Our appliance customers still stack washing machine cabinets on pallets by hand or with hoists, which is slow and dents the sheet.
We want to build and sell a floor-mounted six-axis industrial arm, complete with its gripper, that takes over this work.

1. Output is 3,000 a year. The works cost should stay near €35,000 each, without the control cabinet.
2. It must carry 185 kg at a reach of 2.8 m, measured to the wrist's centre. The 185 kg includes the gripper, and its centre may lie 300 mm beyond the tool flange.
3. A shorter version, reaching about 2.5 m, should share nearly all its pieces.
4. Cabinets weigh up to 140 kg and are open at the top. The side walls stand 600 mm apart inside, each with an inward rim 20 mm wide of 1 mm sheet. Flat rails at rim height cross the front and rear, 480 mm apart. The centre of mass lies up to 400 mm below the rim.
5. Cabinets stand almost touching on the pallet, so nothing may reach down outside them.
6. Cabinets travel upright, at up to 5 m/s² in any one direction. Nothing may drop if air or power fails. A jammed arm must be movable, one axis at a time, with drive power off.
7. The base must turn at least 150° each way, at 90°/s or more.
8. A cabinet must land within 2 mm of its taught place.
9. The arm may take 1,300 × 800 mm of floor, and weigh up to 1,600 kg with its gripper.
10. The tool flange follows ISO 9409-1-160, so that customers can fit other tools.
11. A separate cabinet supplies 480 V drives, 24 V and air at 6 bar. All lines arrive at the rear, near the floor.
12. We are a foundry and machining works. We can cut and harden gears, but can't grind their flanks. Fitters work with hand tools, a crane and a press.

---

**A box without a lid**

I start at the cabinet, because the gripper's weight comes off the payload. Lifted at 5 m/s², a cabinet pulls with 140 × 14.81 = 2,073 N. Suction cups find no top to hold. Jaws that squeeze from outside would each need 2,073 N at a friction of 0.5, with no margin, on thin sheet and in a gap that isn't there. So the jaws go in through the open top and spread, and a hook on each passes under a rim. The weight then lies on the hooks, 1,037 N each, and doesn't depend on friction.

Each hook is a piece of 80 × 30 × 8 aluminium angle, 200 long. The rim loads its toe 15 mm from the web: 15.6 N m on 200 × 8²/6 = 2,133 mm³ gives 7 MPa. At its screws the air cylinder matters more. A 50 mm bore at 6 bar pushes with 1,180 N, and 1,180 × 42 + 1,037 × 19 = 69 N m on 1,845 mm³ gives 37 MPa. 6061-T6 yields at about 240.

The jaws enter with 10 mm free on each side. After spreading, a rubber pad lies under the whole 20 mm of rim and meets the wall. Rest pads stand on the front and rear rails while the jaws spread. A rocker and two tie bars keep the jaws equally far from the middle, and a lock valve on each cylinder shuts the air in. I estimate the gripper at 45 kg, which leaves exactly the 140 kg. It must be weighed before release, and anything over must come off its plates.

**Twelve kilonewton metres at the shoulder**

The shoulder lies 320 mm ahead of the turning axis. The lower arm is 1,075 long, and the wrist's centre lies 1,392.5 along the forearm and 200 above the elbow. With the lower arm at its 85° limit I reach 320 + 1,075 sin 85° + √(1,392.5² + 200²) = 2,798 mm. The last 250 of forearm is a separate flanged extender. Without it the reach is 2,551 mm, which gives the short version.

At full reach, with its centre 300 mm beyond a level flange, the load alone puts 185 × 9.81 × 2.98 = 5,400 N m on axis 2. With the arm's own weight I estimate 12,000. A drive for all of that would be twice the size. A counterweight at 0.6 m that takes off 6,900 N m would weigh 1,170 kg, and the mass limit rules it out. I choose a spring balancer behind the shoulder. Its three nested coil springs press with about 33 kN at full stroke, on a lever of 0.21 m, which gives the 6,900 N m. The middle spring is wound left-handed, so that the coils can't thread into each other.

That leaves 5,100 N m at full reach for a bought cycloidal reducer rated at 5,400. Its motor gives 5,100/(242.7 × 0.8) = 26 of its 30 N m. The worst place lies nearer. With the lower arm some 30° forward the balancer takes off only 19 kN × 0.14 m = 2,700 N m, and I estimate 5,900 left for axis 2. That asks for 30.4 N m, just over the motor's 30. With the tool pointing down, as it works here, about 5,000 remain. Springs 3.6 kN stronger would bring the level flange down to 5,400, but they fail elsewhere. With the lower arm 65° back and the forearm level, the balancer pushes forward with 27 kN × 0.213 m = 5,800 N m, and the weights take off only about 800. The 5,000 left would grow to 5,800. So I keep the springs. The motor gives 30.4 N m for the seconds of a lift, and holding the load there takes 5,900/242.7 = 24.3. The reducer's life at that place falls to (5,400/5,900)^(10/3) = 0.74 of its rating, which the buyer must accept.

**An elbow that works above its rating**

Axis 3 carries the forearm. With the load 300 mm beyond a level flange, 185 × 9.81 × 1.91 = 3,470 N m comes from the load, and about 5,300 in all. The reducer I choose is rated at 4,000 and peaks at 8,000. The next size up would weigh 21 kg more, which adds up to 21 × 9.81 × 1.07 = 220 N m at a shoulder that has nothing to spare. I keep the smaller one for now, with a shorter life for customers who work at full load and full reach. Does the buyer accept that, or should the larger one go in, with a wider elbow round it and that much more on axis 2? The motor needs 5,300/(270.2 × 0.8) = 24.5 of its 30 N m.

The arm housing hangs at the far end of the lower arm, so it is aluminium A356. The base, frame, lower arm, forearm and wrist are ductile iron.

**Gears we can cut ourselves**

I could drive the wrist from motors at the elbow, through shafts inside the forearm. They would fill the bore that I want for cables. So motor 5 sits in the wrist, axis 6 has its motor in the tilting body, and the forearm keeps a free way through, 66 mm wide at its narrowest.

Axes 4 and 5 each see 185 × 9.81 × 0.5 = 907 N m when the load's arm is level, and I rate both at 1,320, for which the tooth stresses must still be worked out. Bought hollow reducers would suit them, but the cost aim favours our own hobbed spur gears. Three stages give 8 × 4 × 80/17 = 150.6 on axis 4, and with an idler 8 × 4 × 64/17 = 120.5 on axis 5. Both use the same first two stages, the same third pinion and the same motor type.

Unground flanks need backlash. Eccentric sleeves on axis 4 and an eccentric idler axle on axis 5 take it up at assembly, to an estimated 2.5 and 6 minutes. At the rim, 0.61 m from the wrist's centre, 6 minutes are 1.1 mm. At the cabinet's centre of mass, 0.4 m lower, they are 1.8 mm, and at its foot more.

**Lines through turning joints**

The base's main cables lie in a half coil and rise through the hollow reducer of axis 1. Over 1.2 m, 170° of turn is 142° per metre, and the thickest cable bears 144. The harness then passes the lower arm and runs through the forearm. The tool's air and signals leave the forearm in a hose, which parts at a socket and a union on the extender because it will wear. A rotary feed-through at the flange keeps this hose out of axis 6.

Every motor has a spring-applied brake. On axis 2 it holds 48 × 242.7 = 11,650 N m. A board in the frame has one release button for each brake, and a seventh that must be held with it.

**From foundry to crane**

At 3,000 a year, cored sand castings repay their patterns, and welding boxes of this shape would take more labour. The smaller aluminium covers are cast in permanent dies. Gear wheels start as forgings and shafts as bar, and brackets and closing plates are laser-cut. Reducers, motors, bearings, rails and cylinders are bought.

Assembly rises from the base: turntable, lower arm, arm housing with its gears, then the wrist. The extender is bolted to the wrist first, with a straight driver passed through holes in its rear flange. The press holds the balancer's springs until the rod's eye is on, and again while the eye is pinned. Gripper, harness and covers follow. Oil plugs, gauge-pin holes at each axis's zero and bolted covers serve maintenance.

**Against the list**

- Reach: met, 2,798 mm, which rounds to 2.8 m.
- Load: not yet met, as the buyer must first accept the shorter lives of two reducers. At their worst places reducer 2 runs at 1.1 times its rated torque, with its motor just over its stall torque, and reducer 3 at 1.3 times, which cuts its life to about 0.4 of the rating.
- Short version: not yet met. Its reach is 2,551 mm, and the forearm's front flange also has the wrist's hole pattern, without which it would need a tube of its own. Still to be worked out are a ring that centres the wrist there, a dowel that sets its angle, a way in for the one screw that the cable clip's boss bars, and another place for the hose's socket and union. The model has none of these.
- Cabinets: not yet met, as the heaviest may bend their rims (see the next point). Nothing outside them: met. Only the hooks and their pads go below the rim.
- 5 m/s²: not yet met. The hooks bear it by calculation upward and along the jaws, where 700 N at 0.4 m shifts 483 N between hooks that carry 687 N each, so neither lifts. But one then presses the rim with 1,170 N. If its pad bears evenly, 1,170 × 10/(200 × 1²/6) = 351 MPa, where soft steel sheet yields at about 200. The hooks must be longer or bear nearer the wall. What outward push the walls stand, and so the regulator's setting, is also to be worked out. Along the rims it is to be tested. There I rely on friction, and a hanging cabinet, whose rails lie 4 mm below the rest pads, can tip by about 0.7° before a pad stops it.
- Air or power failure, and release by hand: met by the hooks, lock valves, brakes and release board; the release is to be tested.
- Turning: speed met at 100°/s, angle not yet met. The bare stop pin allows 170° each way, but a stop that holds the arm at full speed has still to be worked out, and must leave 150°. At 170° the thickest cable twists to within 2° per metre of what it bears.
- Placing within 2 mm: not shown. The play and bending of all axes must be added up at the cabinet's foot, and axis 5 given less play if they exceed 2 mm. Then it is to be tested.
- Floor space: met, 1,142 × 720 mm without mating plugs.
- Mass: met, an estimated 1,405 kg.
- Tool flange, and supply at the rear: met, with eleven M12 threads and a 12 mm dowel hole on a 160 mm circle, and a rear panel centred 82 mm above the floor.
- Cost: not costed, which must be done against the €35,000 before release. Our own hobbed gears, two motor types for five axes and shared gear stages serve it.

Some weak spots remain. Motor 5 needs 11.6 of its 12 N m at rated torque. The wide gripper meets the forearm or the hose mast before axis 5 reaches its ends, so the instructions prescribe a tool zone in the control cabinet, which stops that axis short of both. The hose's small loop bends tightly when axis 5 is turned far up, and its radius there must be compared with the conduit's limit. At full stroke the balancer's spring wire bears about 750 MPa in shear, and its fatigue life has yet to be calculated. The room for the taper bearings' cages must be checked against the supplier's drawing. The stop pin of axis 1 bears the drive's peak push, but a hit at full speed would bend it, and whether it then holds is untested. If the pin broke, the loaded arm would swing on past its range, so a buffer must go between it and the frame's lug. The load alone brings 185 × 3.3² × 1.75²/2 = 3,100 J, and with the arm's own mass and the motor's rotor I estimate 6,000. The 20° beyond the 150° asked are 106 mm of travel at the pin. A buffer that fills them and gives by 60% stops the 6,000 J within 64 mm, with 94 kN on average, and the drive's peak adds 9,800/0.305 = 32 kN. These 126 kN act 55 mm above the pin's boss, and 126,000 × 55/6,283 = 1,100 MPa, where 42CrMo4 yields at about 750. So a buffer alone won't do. The pin, its boss and the lug must be sized anew with it, so that 150° remain, and the whole stop be tested at full load, reach and speed.

The model below still has the bare stop pin. I can't release it until that and the hooks' hold on the rim are changed, and the reducers of axes 2 and 3 wait for the buyer's answer.

design.py (build123d, millimetres) builds the pieces and their assembly, and ends with product, the parts list, where each made piece names the folder of its shop programs. Part 1 of 6:

FILE: design.py
"""Six-axis handling arm, 185 kg at 2.8 m, with its gripper for washing machine cabinets."""

import math
from functools import cache
from typing import NamedTuple

from build123d import *


# In each link's own frame x points forward, y to the robot's left and z up.
X, Y, Z = Vector(1, 0, 0), Vector(0, 1, 0), Vector(0, 0, 1)

DRAFT = 1.5
LEAD_IN = 0.5
SLIP = 0.04  # a spigot is so much under its bore
LOOSE = 0.16  # a spigot that locates nothing
SHRINK = 0.08  # a large ring is so much over its bore
DOWEL_PLAY = 0.05  # in the piece that slides onto a dowel
CLOSE = 0.02  # the same, where the dowel or pin sets the centres of gears
CLOCK_PLAY = 0.2  # the same, where a spigot centres the piece and the dowel only clocks it
RUNNING = 0.08  # a shaft is so much under its bush
BEARING_FIT = 0.01  # k5
PUSH_FIT = 0.01  # g5: a ground seat is so much under the ring or wheel that is pushed onto it and clamped
PITCH = {3: 0.5, 4: 0.7, 5: 0.8, 6: 1, 8: 1.25, 10: 1.5, 12: 1.75, 16: 2, 20: 1.5, 24: 3, 13.157: 1.337, 20.955: 1.814}
CLEARANCE = {3: 3.4, 4: 4.5, 5: 5.5, 6: 6.6, 8: 9, 10: 11, 12: 13.5, 16: 17.5}  # ISO 273, medium
HEAD = {3: 5.5, 4: 7, 5: 8.5, 6: 10, 8: 13, 10: 16, 12: 18, 16: 24}  # ISO 4762
SOCKET = {3: 2.5, 4: 3, 5: 4, 6: 5, 8: 6, 10: 8, 12: 10, 16: 14}
COUNTERBORE = {5: 10, 6: 11, 8: 15, 10: 18, 12: 20}
WASHER = {8: (8.4, 13, 1.5), 12: (13, 19, 1.5), 16: (17, 25, 3)}  # hardened: bore, outside, thickness
G14, G12 = 13.157, 20.955  # ISO 228 G1/4 and G1/2


def tight(d):
    """A shaft that is pressed into a steel hub is 0.18% over its bore."""
    return round(1.0018 * d, 2)


def polar(r, angle, centre=(0, 0)):
    return centre[0] + r * math.cos(math.radians(angle)), centre[1] + r * math.sin(math.radians(angle))


def ring(pcd, count, start=0, centre=(0, 0)):
    return [polar(pcd / 2, start + 360 * k / count, centre) for k in range(count)]


def corners(wide, high, centre=(0, 0)):
    return [(centre[0] + u * wide / 2, centre[1] + v * high / 2) for u, v in ((1, -1), (1, 1), (-1, 1), (-1, -1))]


def rounded(wide, high, r, centre=(0, 0)):
    """The four corner circles of a rounded rectangle."""
    return [(*p, r) for p in corners(wide - 2 * r, high - 2 * r, centre)]


def oval(size, centre=(0, 0)):
    """The two end circles of a slot."""
    r = min(size) / 2
    return [(centre[0] + s * (size[0] / 2 - r), centre[1] + s * (size[1] / 2 - r), r) for s in (1, -1)]


def bearing_of(a, b):
    return math.degrees(math.atan2(b[1] - a[1], b[0] - a[0]))


def at_x(x, spots=((0, 0),)):
    return [Vector(x, y, z) for y, z in spots]


def at_y(y, spots=((0, 0),)):
    return [Vector(x, y, z) for x, z in spots]


def at_z(z, spots=((0, 0),)):
    return [Vector(x, y, z) for x, y in spots]


def side(y):
    """The sketch plane (x, z) at y; it extrudes toward the robot's right."""
    return Plane.XZ.offset(-y)


def across(spot):
    """The axis along y through (x, z)."""
    return Axis((spot[0], 0, spot[1]), Y)


def on(point, out=Z, x_dir=None):
    """The place of a piece whose z points along out."""
    return Location(Plane(point, x_dir or (Y if abs(out.X) > 0.9 else X - out * out.X), out))


def moved(place, point):
    return (place * Pos(point)).position


def aimed(place, way):
    return moved(place, way) - place.position


def tangents(circles, inset=0):
    """The straight stretches of a band laid anticlockwise round circles (u, v, r); a negative r is a hollow."""
    rims = [(Vector(u, v), r - inset) for u, v, r in circles]
    legs = []
    for (a, ra), (b, rb) in zip(rims, rims[1:] + rims[:1]):
        normal = (b - a).normalized().rotate(Axis.Z, -math.degrees(math.acos((ra - rb) / (b - a).length)))
        legs.append((a + normal * ra, b + normal * rb))
    return legs


def outline(circles, inset=0):
    """The sketch inside that band: lines and tangent arcs."""
    legs, edges = tangents(circles, inset), []
    for (start, end), (onward, _) in zip(legs, legs[1:] + legs[:1]):
        edges += [Edge.make_line(start, end), Edge.make_tangent_arc(end, end - start, onward)]
    return Face(Wire(edges))


def spaced(circles, inset, count, first=0.0):
    """Evenly spaced spots along a rim."""
    rim = outline(circles, inset).outer_wire()
    return [(round(p.X), round(p.Y)) for p in (rim @ ((k + first) / count) for k in range(count))]


def collar(bore, outside, low, high, cut=LEAD_IN):
    """The turned profile of a plain ring."""
    return [(bore, low, cut), (outside, low, cut), (outside, high, cut), (bore, high, cut)]


class Holes(NamedTuple):
    """Like holes: mouths, the way out of them, diameter and depth."""
    spots: list
    out: Vector
    d: float
    depth: float
    kind: str = "drill"  # drill, tap or ream
    blind: bool = False
    point: float = 0.182  # the length of the drill's point, in diameters

    @property
    def drill(self):
        return {"tap": round(self.d - PITCH.get(self.d, 0), 1), "ream": round(self.d - 0.2, 1)}.get(self.kind, self.d)

    @property
    def drilled(self):
        return self.depth + self.blind * {"tap": 3 * PITCH.get(self.d, 0), "ream": 0.6}.get(self.kind, 0)

    @property
    def from_behind(self):
        return self._replace(spots=[p - self.out * self.depth for p in self.spots], out=-self.out)

    def placed(self, place):
        return self._replace(spots=[moved(place, p) for p in self.spots], out=aimed(place, self.out))

    @property
    def threads(self):
        return [{"male": False, "d": self.d, "pitch": PITCH[self.d], "from": p, "to": p - self.out * self.depth} for p in self.spots]


class Seats(NamedTuple):
    """Like bores with a flat floor: the floors' centres, the way out, diameter, depth and the chamfer at the mouth."""
    spots: list
    out: Vector
    d: float
    depth: float
    lead: float = LEAD_IN


class Bolts(NamedTuple):
    """A set of cap screws: spots on the tapped face, the way to the heads, size and the thickness clamped."""
    spots: list
    out: Vector
    d: int
    length: int
    grip: float
    washers: bool = False

    @property
    def under_head(self):
        return self.grip + (WASHER[self.d][2] if self.washers else 0)

    def lifted(self, height):
        return [p + self.out * height for p in self.spots]

    placed = Holes.placed

    def tapped(self, through=0):
        return Holes(self.spots, self.out, self.d, through or math.ceil(self.length - self.under_head + 2 * PITCH[self.d]), "tap", not through)

    def clear(self, top=None, bottom=0):
        return Holes(self.lifted(top or self.grip), self.out, CLEARANCE[self.d], (top or self.grip) - bottom)

    def sunk(self, depth):
        return Seats(self.lifted(self.grip), self.out, COUNTERBORE[self.d], depth, 0)


class Gear(NamedTuple):
    """Spur teeth between two heights along the shaft."""
    module: float
    teeth: int
    low: float
    high: float
    shift: float = 0
    pressure: float = 20
    backlash: float = 0.1  # off this gear's teeth

    @property
    def pitch_r(self):
        return self.module * self.teeth / 2

    @property
    def tip(self):
        return self.module * (self.teeth + 2 + 2 * self.shift)

    @property
    def blank(self):
        return [(self.tip, self.low), (self.tip, self.high)]


class Reducer(NamedTuple):
    """A cycloidal unit; its case flange seats on z = 0 and its output faces +z."""
    flange: float
    spigot: float
    spigot_length: float
    o_ring: tuple
    face_ring: tuple
    output: float
    output_z: float
    bore: float
    sun: float
    case_bolts: Bolts
    output_bolts: Bolts
    ratio: float

    @property
    def layers(self):
        """Where the rear flange, the two discs and the output flange begin."""
        back, front = CRANK_GEAR + 1 - self.spigot_length, self.output_z - self.output_bolts.tapped().drilled - 3
        return [back + (front - back) * k / 3 for k in range(4)]


class Servo(NamedTuple):
    """A servo motor; its flange seats on z = 0 and its body stands toward +z."""
    flange: float
    body: float
    length: float
    spigot: float
    shaft: float
    shank: float
    rotor: float
    stack: float
    o_ring: tuple
    sockets: Holes  # power and brake, resolver
    bolts: Bolts

    @property
    def stator(self):
        return self.body - 2 * SERVO_WALL

    @property
    def port(self):
        """With its plug out, an anvil backs the shaft's rear end while the pinion is pressed in."""
        return Holes(at_z(self.length), Z, G12, SERVO_WALL, "tap")

    @property
    def brake_z(self):
        return STACK_Z + self.stack + END_TURNS + 2 + SERVO_WALL


class Taper(NamedTuple):
    """A taper roller bearing to ISO 355; the cup's back lies on z = 0."""
    bore: float
    outside: float
    width: float
    cup: float
    fit: float  # interference of both rings

    @property
    def journal(self):
        return self.bore + self.fit

    @property
    def seat(self):
        return self.outside - self.fit

    @property
    def alloy_seat(self):
        """Aluminium grows more than the cup as it warms, so its seat is tighter than one in iron."""
        return round(self.outside - min(max(0.00065 * self.outside, 0.04), 0.09), 2)


class Spring(NamedTuple):
    """A coil spring with closed and ground ends, and the height of the piston's step that it stands on."""
    wire: float
    outside: float
    coils: float
    free: float
    step: float
    hand: str

    @property
    def bore(self):
        return self.outside - 2 * self.wire

    @property
    def fitted(self):
        return SPRING_ROOM - self.step


class Clip(NamedTuple):
    """A P-clip: the spot of its screw, the way out of the face, the way from the bundle to the screw, and its bore."""
    spot: Vector
    out: Vector
    toward: Vector
    d: float

    @property
    def place(self):
        return on(self.spot - self.toward * (self.d / 2 + CLIP_REACH), self.out, self.toward)

    @property
    def bolts(self):
        return Bolts([self.spot], self.out, 6, 10, CLIP_BAND)

    def placed(self, place):
        return Clip(moved(place, self.spot), aimed(place, self.out), aimed(place, self.toward), self.d)


class Angle(NamedTuple):
    """A bent strip to which bundles are tied; its foot lies on z = 0 toward +x, and its leg rises at x = 0."""
    place: Location
    foot: float
    leg: float
    thick: float
    slots: tuple

    @property
    def own_bolts(self):
        return Bolts(at_z(0, [(self.foot - 12, 0), (self.foot - 38, 0)]), Z, 6, 16, self.thick)

    @property
    def bolts(self):
        return self.own_bolts.placed(self.place)


# ---------------------------------------------------------------- axes and pose
SHOULDER = (320, 780)
LOWER_ARM = 1075
ELBOW_OFFSET = 200
FOREARM = 1142.5
EXTENDER = 250
WRIST_LENGTH = 500
FLANGE = 200
POSE = {1: 0, 2: -2, 3: 17, 4: 0, 5: 75, 6: -60}
RANGE = {1: (-170, 170), 2: (-65, 85), 3: (-180, 70), 4: (-300, 300), 5: (-120, 120), 6: (-360, 360)}

FLOOR = Rot(0, 0, -90)
LOWER = FLOOR * Pos(SHOULDER[0], 0, SHOULDER[1]) * Rot(0, POSE[2], 0)
UPPER = LOWER * Pos(0, 0, LOWER_ARM) * Rot(0, POSE[3], 0) * Pos(0, 0, ELBOW_OFFSET)
TUBE = UPPER * on((0, 0, 0), X)  # z along axis 4
WRIST = UPPER * Pos(FOREARM + EXTENDER, 0, 0)
TILT = WRIST * Rot(0, POSE[5] + 90, 0)  # z along axis 6
TOOL = TILT * Pos(0, 0, FLANGE) * Rot(0, 0, POSE[6])

# ---------------------------------------------------------------- bought drives and bearings
SECTOR = [polar(110, 11 * k) for k in range(-3, 4)] + [polar(85, 15 * k - 22.5) for k in range(4)]
SECTOR_PLATE = 3
SECTOR_SIDE = [(*SECTOR[0], 10.5), (0, 0, 120), (*SECTOR[6], 10.5), (*SECTOR[10], 10.5), (0, 0, -74), (*SECTOR[7], 10.5)]
REDUCER = {
    1: Reducer(470, 400, 40, (391, 5.7), (215.5, 3.53), 330, 105, 140, 150, Bolts(at_z(0, ring(440, 24, 7.5)), Z, 12, 60, 38, True),
               Bolts(at_z(105, ring(250, 18)), Z, 16, 70, 40, True), 36),
    2: Reducer(395, 349, 40, (339.3, 5.7), (110, 3), 290, 80, 44, 36, Bolts(at_z(0, ring(372, 32)), Z, 12, 60, 38, True),
               Bolts(at_z(80, ring(230, 20)), Z, 16, 50, 25, True), 242.73),
    3: Reducer(325, 282, 33, (276, 3.53), (110, 3), 250, 80, 44, 36, Bolts(at_z(0, ring(304, 24, 7.5)), Z, 12, 60, 36, True),
               Bolts([p.rotate(Axis.Z, 120 * k) for k in range(3) for p in at_z(80, SECTOR)], Z, 12, 50, 30), 270.176),
    6: Reducer(202, 170, 22, (164.7, 3.53), (89.5, 3), 146, 41, 24, 16, Bolts(at_z(0, ring(187, 18, 10)), Z, 8, 40, 24, True),
               Bolts(at_z(41, ring(124, 18, 10)), Z, 8, 20, 10), 125.8),
}
CRANK_GEAR = 9
CENTRE_HUB, CENTRE_HUB_HEIGHT, CENTRE_PILOT = 196, 15, 146
BIG_SERVO = Servo(174, 166, 285, 115, 38, 22, 90, 120, (110, 3), Holes(at_x(101, [(20, 215), (-20, 215)]), X, 28, 20), Bolts(at_z(0, ring(200, 4, 45)), Z, 10, 30, 18))
SMALL_SERVO = Servo(130, 128, 200, 95, 24, 14, 70, 70, (89.5, 3), Holes(at_z(128, [(77, 14), (77, -14)]), -Z, 22, 26), Bolts(at_z(0, ring(145, 4, 45)), Z, 8, 25, 16))
SERVO_SPIGOT, SERVO_NOSE, SERVO_CORNER, SHANK_LENGTH = 8, 18, 16, 26
SERVO_CAP, SERVO_WALL, STACK_Z, END_TURNS, SERVO_BRAKE = 42, 8, 36, 14, 36
REDUCER_O_RING, SERVO_O_RING = -9, -4.4
SMALL_TAPER = Taper(25, 47, 15, 11.5, 0.03)  # 32005
REAR_TAPER = Taper(130, 180, 32, 25, 0.08)  # 32926
FRONT_TAPER = Taper(150, 210, 38, 30, 0.08)  # 32930
# The crossed roller bearing is preloaded in itself and alone locates axis 5; the sealed 61920 floats, so nothing spreads the fork.
TILT_ROLLER, TILT_BALL = (100, 140, 16), (100, 140, 20)
# Shims to DIN 988 set the bearings; each is picked from depths that are gauged off the open joint, before its cup or wheel goes in.
CUP_SHIM, TILT_SHIM, TUBE_SHIM = (37, 47, 1), (100, 120, 1), (130, 160, 1)
PULLER_NOTCH, PULLER_PITCH, PULLER_UNDER = 12, 44, 2.5
DAMPER_D, DAMPER_HEIGHT, DAMPER_THREAD, DAMPER_STUD = 40, 25, 10, 10
STOP_LUG = 44
OVERRUN = 2  # degrees from the end of a range to its stop
GAUGE_PIN = 8  # with an axis at zero, a gauge pin passes through a hole in one of its links into a hole in the other
CLIP_BAND, CLIP_WIDTH, CLIP_REACH = 2.5, 16, 9
ANGLE_WIDE, TIE_SLOT = 32, (12, 6)
BEND_R = {4: 4, 6: 10, 8: 15}  # inner radius, by thickness
PLUG = {G14: (18, 3, 12, 6), G12: (26, 4, 14, 10)}  # DIN 908: collar, its thickness, length, socket
GASKET_SHEET, GASKET = 2, 1.6  # free and squeezed
LAND, GASKET_INSET = 2, 2.2  # a gasket lies in a rebate, and its cover seats on the land round it

# ---------------------------------------------------------------- gears
PINION_1 = Gear(2.5, 20, 36, 61)
CENTRE_GEAR = Gear(2.5, 108, 0, 22)
INPUT_GEAR = Gear(2, 16, 30, 50)
# Axes 4 and 5 share their first stages; heights count from the motor's flange.
# Their flanks run as hobbed and hardened, so each mesh has 0.04 to 0.08 modules of backlash for run-out and the housing's centres
# Eccentrics take it up at assembly: on axis 4 from 5.5 minutes of play down to about 2.5, on axis 5 from 10 down to about 6.
WRIST_SHIFT, WRIST_PRESSURE = 0.25, 25
FIRST_PLAY, SECOND_PLAY, LAST_PLAY, WHEEL_4_PLAY = 0.04, 0.05, 0.06, 0.09
LAST_FACE = (68, 108)
MOTOR_PINION = Gear(1, 17, SERVO_NOSE, 40, WRIST_SHIFT, WRIST_PRESSURE, FIRST_PLAY)
FIRST_WHEEL = Gear(1, 136, 27, 39, -WRIST_SHIFT, WRIST_PRESSURE, FIRST_PLAY)
SECOND_PINION = Gear(2, 17, FIRST_WHEEL.high, 65, WRIST_SHIFT, WRIST_PRESSURE, SECOND_PLAY)
SECOND_WHEEL = Gear(2, 68, 42, 64, -WRIST_SHIFT, WRIST_PRESSURE, SECOND_PLAY)
THIRD_PINION = Gear(3, 17, 64, LAST_FACE[1], WRIST_SHIFT, WRIST_PRESSURE, LAST_PLAY)
WHEEL_4 = Gear(3, 80, *LAST_FACE, -WRIST_SHIFT, WRIST_PRESSURE, WHEEL_4_PLAY)
IDLER = Gear(3, 45, *LAST_FACE, -WRIST_SHIFT, WRIST_PRESSURE, LAST_PLAY)
WHEEL_5 = Gear(3, 64, *LAST_FACE, WRIST_SHIFT, WRIST_PRESSURE, LAST_PLAY)
INNER_CUP, CASE_FLOOR, CASE_LID = 7, 19, LAST_FACE[1] + 2
CONE_BACK, OUTER_CUP = INNER_CUP + SMALL_TAPER.width, CASE_LID + SMALL_TAPER.width
SHIM_FLOOR = OUTER_CUP + CUP_SHIM[2]
FIRST_BORE, FIRST_KEY = 27, (8, 7, 14, 4)  # DIN 6885: width, height, length, depth in the shaft
SECOND_BORE, SECOND_KEY = 36, (10, 8, 20, 5)
KEYWAY = 3.3
JOURNAL_D = SMALL_TAPER.journal
# The first wheel runs in a neck of the second shaft, and its hub lifts it clear of that shaft's cone.
FIRST_HUB, FIRST_HUB_D, SECOND_NECK = FIRST_WHEEL._replace(low=CONE_BACK), 40, 30
FIRST_WHEEL_PROFILE = [(FIRST_BORE, CONE_BACK, LEAD_IN), (FIRST_HUB_D, CONE_BACK), (FIRST_HUB_D, FIRST_WHEEL.low), *FIRST_WHEEL.blank, (FIRST_BORE, FIRST_WHEEL.high, LEAD_IN)]
FIRST_SHAFT = [(0, INNER_CUP + 1), (JOURNAL_D, INNER_CUP + 1, 1), (JOURNAL_D, CONE_BACK), (tight(FIRST_BORE), CONE_BACK, LEAD_IN),
               (tight(FIRST_BORE), SECOND_PINION.low), *SECOND_PINION.blank, (28.5, SECOND_PINION.high), (28.5, CASE_LID), (JOURNAL_D, CASE_LID),
               (JOURNAL_D, OUTER_CUP - 1, 1), (0, OUTER_CUP - 1)]
SECOND_SHAFT = [(0, INNER_CUP + 1), (JOURNAL_D, INNER_CUP + 1, 1), (JOURNAL_D, CONE_BACK), (SECOND_NECK, CONE_BACK), (SECOND_NECK, FIRST_WHEEL.high + 1),
                (SECOND_BORE - 1, SECOND_WHEEL.low - 1), (tight(SECOND_BORE), SECOND_WHEEL.low), (tight(SECOND_BORE), THIRD_PINION.low), *THIRD_PINION.blank,
                (34, THIRD_PINION.high), (34, CASE_LID), (JOURNAL_D, CASE_LID), (JOURNAL_D, OUTER_CUP - 1, 1), (0, OUTER_CUP - 1)]
CENTRE_GEAR_BOLTS = Bolts(at_z(0, ring(172, 8)), Z, 8, 20, 10)
CENTRE_GEAR_PROFILE = [(CENTRE_PILOT, 0, LEAD_IN), *CENTRE_GEAR.blank, (236, CENTRE_GEAR.high), (228, CENTRE_GEAR_BOLTS.grip), (CENTRE_PILOT, CENTRE_GEAR_BOLTS.grip, LEAD_IN)]

# ---------------------------------------------------------------- base
BASE_HALF, BASE_REAR = 360, -747
FOOT_R, FOOT_PAD, FOOT_TOP = 90, 6, 50
FEET = corners(2 * (BASE_HALF - FOOT_R), 2 * (BASE_HALF - FOOT_R))
BASE_SEAT, BASE_TOP = 200, 205
BASE_CEILING = BASE_SEAT - REDUCER[1].output_bolts.grip
TUNNEL_WIDE, TUNNEL_TOP, TUNNEL_WALL = 380, 165, 18
HATCH, HATCH_SIZE, HATCH_TOP = (-560, 0), (240, 250), 171
SHEET = 2
BOTTOM_Z = 14  # a sheet closes the base from below, and the harness's half coil slides on it
BOTTOM_SIDE = [(0, 0, 282), (-240, 186, -20), (-700, 148, 18), (-700, -148, 18), (-240, -186, -20)]
BOTTOM_BOLTS = Bolts(at_z(BOTTOM_Z, [polar(268, 60 * k) for k in range(-2, 3)] + corners(260, 314, (-540, 0))), -Z, 6, 12, SHEET)
PANEL_Z, PANEL_SIZE, PANEL_T = 82, (300, 124), 5
FLOOR_HOLES = Holes(at_z(FOOT_TOP - 2, [(x + s * math.copysign(30, x), y - s * math.copysign(30, y)) for x, y in FEET for s in (1, -1)]), Z, 28, FOOT_TOP - 2)  # for M24
FLOOR_SPOTS = Seats(FLOOR_HOLES.spots, Z, 50, 2, 0)
GUIDE_SEATS = Seats([Vector(p.X, p.Y, 15) for p in FLOOR_HOLES.spots[::4]], -Z, 45, 15)  # for the floor's guide sleeves
LIFTING_HOLES = Holes(at_z(FOOT_TOP - 2, corners(340, 640)), Z, 24, FOOT_TOP - 2 - FOOT_PAD, "tap")  # for four swivel eyes
ZERO_1, ZERO_POST_TOP = (310, 0), 250
BASE_ZERO = Holes(at_z(ZERO_POST_TOP, [ZERO_1]), Z, GAUGE_PIN, 12, "ream", True)
STOP_PIN, STOP_PIN_D, STOP_PIN_FOOT, STOP_PIN_TOP = (-305, 0), 40, 165, 310
STOP_BOSS_TOP = 235
CABLE_TUBE_D, CABLE_TUBE_TOP = 120, 404
TUBE_RING, TUBE_RING_Z = (115, 3), 180
TUBE_GROOVE = [(d, TUBE_RING_Z + z) for d, z in ((CABLE_TUBE_D - LOOSE, -1.8), (TUBE_RING[0], -1.8), (TUBE_RING[0], 1.8), (CABLE_TUBE_D - LOOSE, 1.8))]
CABLE_TUBE = [(108, BASE_CEILING - 6, 2), (160, BASE_CEILING - 6, LEAD_IN), (160, BASE_CEILING), (CABLE_TUBE_D - LOOSE, BASE_CEILING),
              *TUBE_GROOVE, (CABLE_TUBE_D - LOOSE, CABLE_TUBE_TOP, 1.5), (108, CABLE_TUBE_TOP, 2)]
STOP_PIN_PROFILE = [(0, STOP_PIN_FOOT), (STOP_PIN_D - 0.1, STOP_PIN_FOOT, 1), (STOP_PIN_D - 0.1, STOP_PIN_TOP, 3), (0, STOP_PIN_TOP)]
BASE_PILOT = Seats(at_z(BASE_SEAT), Z, REDUCER[1].output, BASE_TOP - BASE_SEAT)
BASE_BORE = Seats(at_z(BASE_SEAT), -Z, CABLE_TUBE_D, BASE_SEAT - BASE_CEILING)
SUMP = Seats(at_z(BASE_SEAT - 3), Z, 208, 3, 0)
DRAIN = Holes(at_z(BASE_CEILING, [polar(96, 210)]), -Z, G14, BASE_SEAT - SUMP.depth - BASE_CEILING, "tap")
DRAIN_HOSE = 12
DRAIN_SPOUT = Holes(at_x(30, [(0, 30)]), X, 19, 30)
STOP_SEAT = Seats(at_z(STOP_PIN_FOOT, [STOP_PIN]), Z, STOP_PIN_D, STOP_BOSS_TOP - STOP_PIN_FOOT)
STOP_BOLT = Bolts(STOP_SEAT.spots, -Z, 8, 30, 15)
CABLE_TUBE_BOLTS = Bolts(at_z(BASE_CEILING, ring(142, 4, 45)), -Z, 6, 16, 6)
HATCH_BOLTS = Bolts(at_z(HATCH_TOP, corners(250, 260, HATCH) + corners(0, 274, HATCH)[:2]), Z, 6, 12, SHEET)
PANEL_BOLTS = Bolts(at_x(BASE_REAR, corners(276, 100, (0, PANEL_Z))), -X, 6, 16, PANEL_T)
POWER_SOCKET, POWER_WINDOW, SOCKET_BACK = (60, PANEL_Z), (82, 35), 22  # housing size 16 B, EN 175301-801
POWER_BOLTS = Bolts(at_x(BASE_REAR - PANEL_T, corners(103, 32, POWER_SOCKET)), -X, 4, 10, 5)
BASE_CLIP = Clip(Vector(-390, 25, TUNNEL_TOP - TUNNEL_WALL), -Z, Y, 36)
DRAIN_CLIP = Clip(Vector(-390, -90, TUNNEL_TOP - TUNNEL_WALL), -Z, -Y, DRAIN_HOSE)
EARTH_BOLT = Bolts(at_z(TUNNEL_TOP - TUNNEL_WALL + 1, [(-395, 85)]), -Z, 6, 10, 1)
EARTH_SEAT = Seats(EARTH_BOLT.spots, -Z, 30, 1, 0)  # left bare
PANEL_PORTS = Holes(at_x(BASE_REAR - PANEL_T, corners(50, 40, (-65, PANEL_Z))), -X, 20, PANEL_T, "tap")  # serial link, tool signals, air, oil drain

# ---------------------------------------------------------------- turning frame
DISC_D, DISC_BOTTOM, DECK, CHAMBER_TOP = 540, 262, 410, 394
REDUCER_1_SEAT = BASE_SEAT + REDUCER[1].output_z
MOTOR_1 = (0, PINION_1.pitch_r + CENTRE_GEAR.pitch_r)
MOTOR_1_Z = 420
RING_D, RING_MOUTH, RING_LEFT, RING_RIGHT, RING_RECESS = 508, 378, 42, -126, 350
RING_CROWN = (450, -42)
REDUCER_2_SEAT, MOTOR_2_Y, RECESS_FLOOR = -75, 4, 0
WALL_LEFT, WALL_RIGHT, FRAME_SKIN = 32, -60, 18
FRAME_WALL = [(370, 640, 112), (*SHOULDER, 182), (-10, 840, -70), (-318, 738, 32), (-318, 425, 32), (-205, 365, 32), (205, 365, 32)]
ARCH = [(-45, 442, 30), (110, 442, 30), (100, 520, 40), (-15, 570, 60)]
BOARD_BAY, BOARD_BAY_SIZE, BAY_FLOOR, BAY_RIM = (-215, 590), (184, 264), -30, 38
BALANCER_Y, TRUNNION, TRUNNION_SPAN = -233, (-410, 680), 374
CRADLE_FACE, CRADLE_FRONT = TRUNNION[0] + 52, -262
CRADLE = [(-20, 420, 30), (-10, 760, 20), (-51, 760, 20), (BALANCER_Y, 660, -162), (-415, 760, 20), (-430, 760, 20), (-270, 570, 180)]
CRADLE_WINDOWS, CRADLE_WINDOW_D = [(-110, 470), (-320, 458)], 40  # the core's prints
STOP_2_R, STOP_2_Y, STOP_2_ANGLE = 228, -108, -100
STOP_HALF = STOP_LUG / 2 + DAMPER_HEIGHT

REDUCER_AT = {1: on((0, 0, REDUCER_1_SEAT), -Z), 2: on(at_y(REDUCER_2_SEAT, [SHOULDER])[0], -Y)}
MOTOR_AT = {1: on((*MOTOR_1, MOTOR_1_Z)), 2: on(at_y(MOTOR_2_Y, [SHOULDER])[0], Y, -Z)}
CENTRE_GEAR_AT = Pos(0, 0, REDUCER_1_SEAT + REDUCER[1].spigot_length + CENTRE_HUB_HEIGHT)
HUB_THREADS = CENTRE_GEAR_BOLTS.placed(REDUCER_AT[1].inverse() * CENTRE_GEAR_AT).tapped(CENTRE_HUB_HEIGHT - 2)
DECK_SEAL = (CABLE_TUBE_D, 140, 12)
DECK_SEAL_SEAT = Seats(at_z(CABLE_TUBE_TOP), -Z, DECK_SEAL[1], CABLE_TUBE_TOP - CHAMBER_TOP, 0)
FRAME_PLUGS = [Holes(at_y(RECESS_FLOOR - 2, [polar(138, a, SHOULDER) for a in (60, -60)]), Y, G12, 18, "tap"),
               Holes(at_z(DECK - 2, [(-128, 118), (128, 118)]), Z, G12, DECK - 2 - CHAMBER_TOP, "tap")]
BAY_SIDE, BAY_COVER_T, BAY_REBATE = rounded(*BOARD_BAY_SIZE, 8, BOARD_BAY), 3, 16
BAY_SPOTS = corners(194, 274, BOARD_BAY) + corners(204, 0, BOARD_BAY)[1:3] + corners(0, 284, BOARD_BAY)[:2]
BAY_BOLTS = Bolts(at_y(BAY_RIM - GASKET, BAY_SPOTS), Y, 6, 16, BAY_COVER_T + GASKET)
BAY_PORT, BAY_PORT_D = Vector(BOARD_BAY[0] + BOARD_BAY_SIZE[0] / 2, 0, BOARD_BAY[1] - 10), 44
GROMMET = (25, BAY_PORT_D + 1, 16)  # bore, outside, length
STOP_1_LUG, STOP_1_Z = (80, 44, 50), DISC_BOTTOM + 8
ZERO_2 = polar(230, 76)
FRAME_ZEROS = [Holes(at_z(STOP_1_Z, [ZERO_1]), -Z, GAUGE_PIN, STOP_1_LUG[2], "ream"),
               Holes(at_y(RING_RIGHT, [(SHOULDER[0] + ZERO_2[0], SHOULDER[1] + ZERO_2[1])]), -Y, GAUGE_PIN, 50, "ream")]
ZERO_2_MOUTH = Holes([Vector(p.X, RECESS_FLOOR, p.Z) for p in FRAME_ZEROS[1].spots], Y, 20, 75, blind=True, point=0.3)
STRAP_Z = 465
STRAP_BOLTS = Bolts(at_y(BAY_RIM, [(-88, STRAP_Z), (165, STRAP_Z)]), Y, 6, 12, 3)
OUTRIGGER, OUTRIGGER_Y = (255, 440), WALL_RIGHT - 5
SHOULDER_BRACKET = Angle(on((OUTRIGGER[0] + 45, OUTRIGGER_Y, OUTRIGGER[1]), -Y, -X), 70, 290, 8, (242, 278))
PIVOT_YS = (BALANCER_Y + TRUNNION_SPAN / 2, BALANCER_Y - TRUNNION_SPAN / 2)
PIVOT_PITCH, PIVOT_WIDE, PIVOT_BUSH = 136, 44, (50, 55, 40)
PIVOT_BOLTS = Bolts(at_x(CRADLE_FACE, corners(TRUNNION_SPAN, PIVOT_PITCH, (BALANCER_Y, TRUNNION[1]))), -X, 16, 70, 44)

# boards
BOARD_T, STANDOFF = 1.6, 50
BOARD_SIZE, BOARD_CORNER = (150, 66), 3
BOARD_HOLES = corners(140, 56)
BOARD_AT = {"measurement": on((BOARD_BAY[0], BAY_FLOOR + STANDOFF, BOARD_BAY[1] - 88), Y, -X),
            "brake": on((BOARD_BAY[0], BAY_FLOOR + STANDOFF, BOARD_BAY[1] + 88), Y, X)}
BOARD_BOLTS = Bolts([moved(place, p) for place in BOARD_AT.values() for p in at_z(0, BOARD_HOLES)], Y, 3, 6, BOARD_T)
STANDOFF_HOLES = Holes(BOARD_BOLTS.lifted(-STANDOFF), Y, 3, 8, "tap", True)
BOARD_PLUGS = {"measurement": {"J1": (42, 4), "J2": (-58, 18), "J3": (-25, 18), "J4": (8, 18)}, "brake": {"J1": (46, 6), "J2": (-36, 6), "J3": (14, 6)}}  # x of pin 1, pins
PLUG_ROW, PEG_AHEAD, PLUG_PEGS = BOARD_SIZE[1] / 2 - 8.9, 4.32, {4: [1.5], 6: [3], 18: [2.16, 21.86]}  # Micro-Fit 3.0 angled headers
BUTTONS = [(20 * k - 62, -18) for k in range(7)]  # one for each brake, and one that must be held with it
BUTTON_HOLES = Holes(at_z(BAY_RIM + BAY_COVER_T - BAY_FLOOR - STANDOFF, BUTTONS), Z, 14, BAY_COVER_T).placed(BOARD_AT["brake"])
BUTTON_TIP = BAY_FLOOR + STANDOFF + BOARD_T + 13 - BAY_RIM - BAY_COVER_T  # from the cover's face
BOOT = [(0, BUTTON_TIP + 0.5), (5, BUTTON_TIP + 0.5), (5, 0), (11, 0), (11, -BAY_COVER_T - 1.5), (14, -BAY_COVER_T - 1.5), (15.5, -BAY_COVER_T), (BUTTON_HOLES.d + 0.8, -BAY_COVER_T),
        (BUTTON_HOLES.d + 0.8, 0), (18, 0), (18, 3, 0.5), (14, 3), (12, 1), (0, 1)]  # its rim guards the membrane
BATTERY_SIZE = (60, 36, 20)
BATTERY_AT = on((BOARD_BAY[0] - 30, BAY_FLOOR, BOARD_BAY[1]), Y, X)
BATTERY_BOLTS = Bolts(at_z(0, corners(0, 50)[:2]), Z, 4, 10, 3)
BATTERY_SEAT = Seats([BATTERY_AT.position], Y, 80, 2, 0)

# ---------------------------------------------------------------- lower arm
ARM_INNER, ARM_PARTING, ARM_OUTER, ARM_WALL, ARM_EDGE = -145, -222, -300, 10, 22
ELBOW = (0, LOWER_ARM)
ARM_SIDE = [(0, 0, 245), (-255, 220, 500), (*ELBOW, 145), (-165, 335, -100)]
ARM_WINDOWS, ARM_WINDOW = [(20, 688), (46, 482)], (72, 98)
ARM_BOSSES = [(122, 558), (130, 414)]
FRONT_WINDOW, FRONT_BOSS = (185, 713), (255, -186, 245)
HUB_SCOOP, HUB_FACE = 650, ARM_INNER - 3
HUB_TAPER = 720  # the hub's web thins out toward this diameter
ELBOW_RECESS, ELBOW_FACE = 460, -190
HUB_LUG = (165, 245)
CABLE_SLOTS, CABLE_SLOT = [(60, 380), (25, 770)], (64, 150)
HUB_OPENINGS = [((0, 0), 320), (ELBOW, 252)]
EYE_R = 215
EYE = polar(EYE_R, bearing_of(SHOULDER, TRUNNION))
EYE_SLOT, EYE_SLOT_R, EYE_PIN_D = 60, 28, 50
EYE_SLOT_SIDE = [(0, 0, 30), (*polar(300, 152), 30), (*EYE, 110), (*polar(300, 239), 30)]
STOP_3_R, STOP_3_Y, STOP_3_ANGLE = 190, -163, -132
REDUCER_3_SEAT = -115
OUTPUT_AT = {1: REDUCER_AT[1], 2: on((0, REDUCER_2_SEAT, 0), -Y), 3: on((0, REDUCER_3_SEAT, LOWER_ARM), -Y)}
ARM_PILOTS = [Seats(at_y(y := seat - REDUCER[n].output_z, [spot]), Y, REDUCER[n].output, face - y)
              for n, seat, spot, face in ((2, REDUCER_2_SEAT, (0, 0), HUB_FACE), (3, REDUCER_3_SEAT, ELBOW, ELBOW_FACE))]
EAR_FACE = ARM_OUTER - 3
EYE_BEARING, EYE_SEAL = (40, 80, 23), (EYE_PIN_D, 68, 8)  # 22208 and its lip seals
EAR_RELIEF = Seats(at_y(ARM_INNER - 14, [EYE]), Y, EYE_BEARING[0] + 2, 14)  # the boring bar runs out here
EAR_BORES = [Seats(at_y(y := BALANCER_Y + way * EYE_SLOT / 2, [EYE]), Y * way, d, abs(face - y), lead)
             for way, d, face, lead in ((1, EYE_BEARING[0], EAR_RELIEF.spots[0].Y, 0), (-1, EYE_PIN_D, EAR_FACE, LEAD_IN))]
PIN_AT = on(at_y(BALANCER_Y, [EYE])[0], -Y)
ARM_CLIPS = [Clip(spot, -Y, X, 32) for spot in at_y(ARM_OUTER, [(75, 240), (43, 900)])]
LUG_AT = [on(at_y(y, [polar(r, angle, centre)])[0], Y, at_y(0, [polar(1, angle)])[0])  # x points away from the joint's axis
          for r, y, angle, centre in ((STOP_2_R, STOP_2_Y, STOP_2_ANGLE, (0, 0)), (STOP_3_R, STOP_3_Y, STOP_3_ANGLE, ELBOW))]
DAMPER_HOLES = [Holes([moved(lug, way * STOP_LUG / 2)], aimed(lug, way), DAMPER_THREAD, DAMPER_STUD + 3, "tap", True) for lug in LUG_AT for way in (Y, -Y)]
ARM_BOSS_HOLES = Holes(at_y(ARM_INNER + 4, ARM_BOSSES), Y, 12, 4 + ARM_WALL + 2, "tap")
ZERO_3 = polar(198, -92)
ARM_ZEROS = [Holes(at_y(y, [spot]), Y, GAUGE_PIN, wall, "ream") for y, spot, wall in ((HUB_FACE, ZERO_2, 18), (ELBOW_FACE, (ZERO_3[0], LOWER_ARM + ZERO_3[1]), 13))]

# ---------------------------------------------------------------- balancer: z runs from the trunnions to the eye
EYE_POSED = polar(EYE_R, bearing_of(SHOULDER, TRUNNION) - POSE[2], SHOULDER)
EYE_Z = math.dist(TRUNNION, EYE_POSED)
BALANCER = FLOOR * Pos(TRUNNION[0], BALANCER_Y, TRUNNION[1]) * Rot(0, 90 - bearing_of(TRUNNION, EYE_POSED), 0)
ROD = BALANCER * Pos(0, 0, EYE_Z)
CAN_D, CAN_BORE, CAN_REAR, CAN_FRONT, CAN_NOSE, CAN_FLANGE = 304, 286, -130, 390, 408, 350
SPRING_SEAT, GUIDE_D, GUIDE_END, GUIDE_FLANGE = 372, 100, 180, 14
ROD_D, ROD_FRONT, ROD_REAR, ROD_BUSH = 55, -96, -628, (55, 60, 40)
# Together the springs press with 16 kN when the arm is upright, and with 33 kN at the end of the stroke.
SPRINGS = {"outer": Spring(24, 278, 7, 735, 0, "right"), "middle": Spring(20, 216, 9, 690, 8, "left"), "inner": Spring(16, 162, 11, 615, 16, "right")}
SPRING_ROOM = round(SPRING_SEAT - EYE_Z - ROD_REAR, 2)
SPRING_PLAY, SPRING_RIB, PISTON_BOSS = 2, 8, 26  # steps on the piston and ribs in the housing centre each spring
TRUNNION_SHOULDER = (TRUNNION_SPAN - PIVOT_WIDE) / 2 - 0.5
TRUNNION_D, TRUNNION_END = PIVOT_BUSH[0] - RUNNING, TRUNNION_SHOULDER + PIVOT_WIDE
EYE_D, EYE_WIDE, ROD_STUD = 110, 54, 34
EYE_SIDE = [(0, 0, EYE_D / 2), (-56, -68, -24), (-24, ROD_FRONT + 3, 6), (24, ROD_FRONT + 3, 6), (56, -68, -24)]
GUIDE_TOP = CAN_NOSE + GUIDE_FLANGE
GUIDE = [(ROD_BUSH[1], GUIDE_END, LEAD_IN), (76, GUIDE_END, 2), (76, 330), (GUIDE_D - SLIP, 360), (GUIDE_D - SLIP, CAN_NOSE), (160, CAN_NOSE),
         (160, GUIDE_TOP, 2), (ROD_BUSH[1], GUIDE_TOP, LEAD_IN), (ROD_BUSH[1], GUIDE_TOP - ROD_BUSH[2]), (57, GUIDE_TOP - ROD_BUSH[2]),
         (57, GUIDE_END + ROD_BUSH[2]), (ROD_BUSH[1], GUIDE_END + ROD_BUSH[2])]
PISTON_LEVELS = [ROD_REAR + spring.step for spring in SPRINGS.values()] + [ROD_REAR + PISTON_BOSS]
PISTON = [(0, ROD_REAR - 20), (120, ROD_REAR - 20), (280, ROD_REAR - 12), (280, ROD_REAR, 1),
          *((spring.bore - SPRING_PLAY, *level) for spring, low, high in zip(SPRINGS.values(), PISTON_LEVELS, PISTON_LEVELS[1:]) for level in ((low,), (high, 2))),
          (0, PISTON_LEVELS[-1])]
PISTON_SEAT = Seats(at_z(ROD_REAR), Z, ROD_D, PISTON_BOSS, 1)
CAN_LIFTING_HOLE = Holes(at_x(-CAN_D / 2 - 24, [(0, 150)]), -X, 12, 21, "tap", True)
ROD_THREAD = Holes(at_z(ROD_FRONT), -Z, 24, ROD_STUD + 6, "tap", True)
ROD_PROFILE = [(0, ROD_REAR), (ROD_D - RUNNING, ROD_REAR, 1.5), (ROD_D - RUNNING, ROD_FRONT, 1.5), (20, ROD_FRONT), (20, ROD_FRONT + 5), (ROD_THREAD.d, ROD_FRONT + 5),
               (ROD_THREAD.d, ROD_FRONT + ROD_STUD, 2), (0, ROD_FRONT + ROD_STUD)]
EYE_SEATS = [Seats(at_y(EYE_BEARING[2] / 2), -Y, EYE_BEARING[1], (EYE_WIDE + EYE_BEARING[2]) / 2), Seats(at_y(EYE_BEARING[2] / 2), Y, EYE_SEAL[1], (EYE_WIDE - EYE_BEARING[2]) / 2)]
EYE_RING = collar(EYE_SEAL[1], EYE_BEARING[1] + SHRINK, EYE_BEARING[2] / 2, EYE_WIDE / 2)
EYE_SPACER = collar(EYE_BEARING[0], EYE_PIN_D, 0.5 - EYE_SLOT / 2, -EYE_BEARING[2] / 2)
PIN_HEAD, PIN_TIP = BALANCER_Y - EAR_FACE, -75
PIN_BOLTS = Bolts(at_z(PIN_HEAD, ring(72, 3)), Z, 6, 20, 8)
EYE_PIN = [(0, PIN_TIP), (EYE_BEARING[0] - 0.02, PIN_TIP, 1.5), (EYE_BEARING[0] - 0.02, EYE_BEARING[2] / 2), (EYE_PIN_D - 0.02, EYE_BEARING[2] / 2, 1),
           (EYE_PIN_D - 0.02, PIN_HEAD), (86, PIN_HEAD), (86, PIN_HEAD + PIN_BOLTS.grip, 1), (0, PIN_HEAD + PIN_BOLTS.grip)]
PISTON_BOLTS = Bolts(at_z(ROD_REAR, ring(32, 4, 45)), -Z, 10, 40, 20)
GUIDE_BOLTS = Bolts(at_z(CAN_NOSE, ring(134, 6)), Z, 8, 25, GUIDE_FLANGE)
CAN_BORE_SEAT = Seats(at_z(SPRING_SEAT), Z, GUIDE_D, CAN_NOSE - SPRING_SEAT)
END_BOLTS = Bolts(at_z(CAN_REAR, ring(320, 8, 22.5)), -Z, 10, 30, 10 + GASKET)
END_FACE = CAN_REAR - END_BOLTS.grip
END_CAP = [(0, END_FACE - 22), (84, END_FACE - 22), (130, END_FACE - 5), (169, END_FACE - 5, 1), (170, END_FACE), (120, END_FACE), (76, END_FACE - 16), (0, END_FACE - 16)]
END_CAP_BOLTS = Bolts(at_z(END_FACE, ring(150, 4, 45)), -Z, 6, 12, 5)
END_OPENING, END_GASKET = 120, (302, 340)
END_REBATE = Seats(at_z(CAN_REAR), -Z, END_GASKET[1] + 2, GASKET, 0)
PIVOT_AT = [on((TRUNNION[0], y, TRUNNION[1]), Y) for y in PIVOT_YS]
PIVOT_FOOT = CRADLE_FACE - TRUNNION[0]
PIVOT_SIDE = [(0, 0, 42), (-4, -54, -10), (16, -78, 10), (PIVOT_FOOT + 10, -78, 10), (PIVOT_FOOT + 10, 78, 10), (16, 78, 10), (-4, 54, -10)]
PIVOT_BORE = Seats(at_z(-PIVOT_WIDE / 2), Z, PIVOT_BUSH[1], PIVOT_WIDE, 1)
PIVOT_HOLES = PIVOT_BOLTS._replace(spots=PIVOT_BOLTS.spots[:2]).placed(PIVOT_AT[0].inverse()).clear()

# ---------------------------------------------------------------- arm housing and forearm
AXIS_3 = (0, -ELBOW_OFFSET)
HOUSING_FRONT, NOSE_D, NOSE_REAR = 155, 256, 98
BARREL = [(0, 2, 111), (18, -10, 94), (34, 56, 80), (0, 36, 110), (-34, 56, 80), (-18, -10, 94)]

# The barrel flows into the gear case: x, how many percent of the way its section has gone, and how far it is drawn in all round.
FLOW = [(140, 0, 24), (132, 0, 12), (116, 0, 3), (90, 0, 0), (30, 0, 0), (-30, 0, 0), (-80, 2, 0), (-120, 10, 0), (-148, 26, 0), (-164, 48, 0), (-173, 72, 0),
        (-183, 89, 1), (-198, 98, 2), (-222, 100, 2), (-250, 100, 2), (-280, 100, 2)]
BARREL_WALL, CASE_RIM = 12, 26
ELBOW_RING_D, MOTOR_3_Y = 364, -50
ELBOW_RIB = [(*polar(r, -114, AXIS_3), 13) for r in (80, 186)]
MOTOR_3_WALL = 24
ALLOY_SCREWS, SCREW_BOSS = {3: 35, 4: 30}, (18, 5)  # the motors' screws are longer in aluminium, and a boss backs each hole: diameter, height
ELBOW_STOP = [(19, -6, 6), (-17, -6, 6), (-34, -44, 6), (-3, -57, 6)]
MOTOR_4, MOTOR_4_X = (186, -26), -180
SHAFT_4A = polar(MOTOR_PINION.pitch_r + FIRST_WHEEL.pitch_r, 71, MOTOR_4)
SECOND_CENTRES, THIRD_CENTRES = SECOND_PINION.pitch_r + SECOND_WHEEL.pitch_r, THIRD_PINION.pitch_r + WHEEL_4.pitch_r
SHAFT_4B = polar(THIRD_CENTRES, bearing_of((0, 0), SHAFT_4A) + math.degrees(math.acos(
    (math.hypot(*SHAFT_4A) ** 2 + THIRD_CENTRES ** 2 - SECOND_CENTRES ** 2) / (2 * math.hypot(*SHAFT_4A) * THIRD_CENTRES))))
GEAR_CASE, CASE_WALL = [(0, 0, 141), (240, -64, 38), (*SHAFT_4A, 86), (*SHAFT_4B, 87), (35, 48, 118)], 14
MOTOR_SCOOP = rounded(260, 260, 45, (MOTOR_4[0] + 62, MOTOR_4[1] - 40))
CASE_JOINT = MOTOR_4_X - CASE_LID + GASKET
LID_FACE, LID_FLANGE, LID_BACK = MOTOR_4_X - CASE_LID, 12, -320
CAP_D, CAP_END = 216, -400
CAP_GATE = 135  # the harness enters the cap from this direction
FRONT_SEAL, REAR_SEAL = (170, FRONT_TAPER.outside, 15), (80, 100, 10)
FRONT_CUP_X, REAR_CUP_X, TUBE_REAR = 100, -168, -256
TUBE_FRONT = FOREARM - WRIST_LENGTH
TUBE_D, JOINT_D, JOINT_T, JOINT_PILOT, JOINT_PCD, NECK_D, FLANGE_EDGE = 184, 224, 30, 150, 200, 160, 1
BACK_CUT, BACK_D = 3, 178  # a flange's back is turned so deep, and down to this diameter, where washers lie on it
BACK_EDGE = [(JOINT_D, JOINT_T - FLANGE_EDGE), (JOINT_D - 2 * (BACK_CUT + FLANGE_EDGE), JOINT_T + BACK_CUT)]
TUBE_WINDOW, WINDOW_BEAD = rounded(88, 165, 30, (0, 372)), (10, 2)  # the bead round it: width, height
HOSE_WINDOW, HOSE_WINDOW_X = (150, 56), 470  # on the right
HOSE_D = 26
TUBE_CLIP = Clip(Vector(-114, -26, 570), -X, -Y, 14)  # between two of the flange's screws
NOSE_PAD = 128
RIDGE_ANGLE = 140  # the harness lies on the barrel's right shoulder, inside the sweep of the lower arm
RIDGE = on(at_x(0, [polar(BARREL[4][2] + 6, RIDGE_ANGLE, BARREL[4])])[0], at_x(0, [polar(1, RIDGE_ANGLE)])[0], X)
TONGUE, TONGUE_Z, ZERO_4_X = oval((120, 32), (136, 0)), (122, 149), 180  # it reaches over the forearm tube
HOUSING_LIFTING_HOLE = Holes(at_z(TONGUE_Z[1], [(132, 0)]), Z, 12, 24, "tap", True)
ZERO_3_LUG = 34
HOUSING_ZEROS = [Holes(at_y(REDUCER_3_SEAT + 4, [(ZERO_3[0], ZERO_3[1] - ELBOW_OFFSET)]), -Y, GAUGE_PIN, ZERO_3_LUG, "ream"),
                 Holes(at_z(TONGUE_Z[1], [(ZERO_4_X, 0)]), Z, GAUGE_PIN, TONGUE_Z[1] - TONGUE_Z[0], "ream")]
TUBE_ZERO = Holes(at_y(TUBE_D / 2, [(0, ZERO_4_X)]), Y, GAUGE_PIN, GAUGE_PIN, "ream", True)
ELBOW_BRACKET = Angle(on(at_y(-NOSE_PAD, [polar(245, 31, AXIS_3)])[0], -Y, at_y(0, [polar(1, 121)])[0]), 178, 225, 8, (177, 213))
SIDE_BRACKET = Angle(on((225, NOSE_PAD, -85), Y, at_y(0, [polar(1, 148)])[0]), 144, 90, 6, (26, 42, 58, 74))
TOP_BRACKET = Angle(on((226, -68, 143), Z, at_z(0, [polar(1, 168)])[0]), 136, 56, 6, (26, 44))
RIDGE_CLIPS = [Clip(X * x, Z, Y, 23).placed(RIDGE) for x in (-15, -150)]
REDUCER_AT[3] = on(at_y(REDUCER_3_SEAT, [AXIS_3])[0], -Y)
MOTOR_AT[3] = on(at_y(MOTOR_3_Y, [AXIS_3])[0], Y, -X)
MOTOR_AT[4] = on((MOTOR_4_X, *MOTOR_4), X, -Z)
MOTOR_4_BORE = Seats([MOTOR_AT[4].position], -X, SMALL_SERVO.spigot, CASE_FLOOR, 0)
FRONT_CUP_SEAT = Seats(at_x(FRONT_CUP_X), X, FRONT_TAPER.alloy_seat, HOUSING_FRONT - FRONT_CUP_X)
REAR_CUP_SEAT = Seats(at_x(REAR_CUP_X), -X, REAR_TAPER.alloy_seat, REAR_CUP_X - MOTOR_4_X + CASE_FLOOR)
CASE_CUP_SEATS = Seats(at_x(MOTOR_4_X - INNER_CUP, [SHAFT_4A]), -X, SMALL_TAPER.alloy_seat, CASE_FLOOR - INNER_CUP)
LID_CUP_SEATS = Seats(at_x(MOTOR_4_X - SHIM_FLOOR, [SHAFT_4A]), X, SMALL_TAPER.alloy_seat, SHIM_FLOOR - CASE_LID)
# The second shaft's cups sit in two eccentric sleeves, which a pin locks in the same one of their holes. The first hole onward takes 0.025 out of
# the last mesh and 0.02 out of the one before; the hole is picked from the gauged centres and teeth
SLEEVE_D, SLEEVE_FIT, SLEEVE_FLOOR, SLEEVE_THROW, SLEEVE_LINE = 56, 0.04, 3, 0.2, 175
SLEEVE_BORE = Seats(at_z(0), Z, SMALL_TAPER.seat, CASE_FLOOR - INNER_CUP)
SLEEVE_HOLES = Holes(at_z(-SLEEVE_FLOOR, ring(41, 18, centre=(-SLEEVE_THROW, 0))), -Z, 4.1, SLEEVE_FLOOR)
SLEEVE_EYE, INDEX_PIN = 33, (4, 8)
SLEEVE_OUTSIDE = [(0, -SLEEVE_FLOOR), (SLEEVE_D, -SLEEVE_FLOOR, LEAD_IN), (SLEEVE_D, SLEEVE_BORE.depth, LEAD_IN), (0, SLEEVE_BORE.depth)]
SLEEVE_AT = [on((seats.spots[0].X, *SHAFT_4B), seats.out, at_x(0, [polar(1, SLEEVE_LINE)])[0]) for seats in (CASE_CUP_SEATS, LID_CUP_SEATS)]
CASE_SLEEVE_SEAT, LID_SLEEVE_SEAT = (Seats([moved(place, (-SLEEVE_THROW, 0, -SLEEVE_FLOOR))], seats.out, SLEEVE_D - SLEEVE_FIT, seats.depth + SLEEVE_FLOOR)
                                     for place, seats in zip(SLEEVE_AT, (CASE_CUP_SEATS, LID_CUP_SEATS)))
CASE_INDEX_HOLE, LID_INDEX_HOLE = (Holes(SLEEVE_HOLES.spots[:1], Z, INDEX_PIN[0], 5.5, "ream", True).placed(place) for place in SLEEVE_AT)
LID_SEAL_SEAT = Seats(at_x(LID_FACE - 14), X, REAR_SEAL[1], 14)
LID_BOLTS = Bolts(at_x(CASE_JOINT, spaced(GEAR_CASE, CASE_WALL / 2, 14)), -X, 6, 25, LID_FLANGE + GASKET)
LID_DOWELS = spaced(GEAR_CASE, CASE_WALL / 2, 14, 0.5)[4::5]
CASE_DOWEL_HOLES = Holes(at_x(CASE_JOINT, LID_DOWELS), -X, 8, 12, "ream", True)
LID_DOWEL_HOLES = Holes(at_x(LID_FACE, LID_DOWELS), X, 8 + CLOSE, LID_FLANGE, "ream")
LID_PLUGS = Holes(at_x(LID_BACK + 2, [(62, 108), (190, -65)]), -X, G14, LID_FACE - LID_BACK - 2, "tap")
ELBOW_PLUGS = Holes(at_y(MOTOR_3_Y - 8, [polar(118, a, AXIS_3) for a in (0, -90)]), Y, G14, MOTOR_3_WALL - 8, "tap")
CAP_BOLTS = Bolts(at_x(LID_BACK, ring(CAP_D - 18, 4)), -X, 6, 20, 8)
JOINT_SPOTS = ring(JOINT_PCD, 12, 15)
JOINT_DOWEL, TUBE_DOWEL = [(0, JOINT_PCD / 2)], [polar(85, 97.5)]
TUBE_BOLTS = Bolts(at_z(TUBE_FRONT, ring(JOINT_PCD, len(JOINT_SPOTS))), -Z, 12, 50, JOINT_T, True)
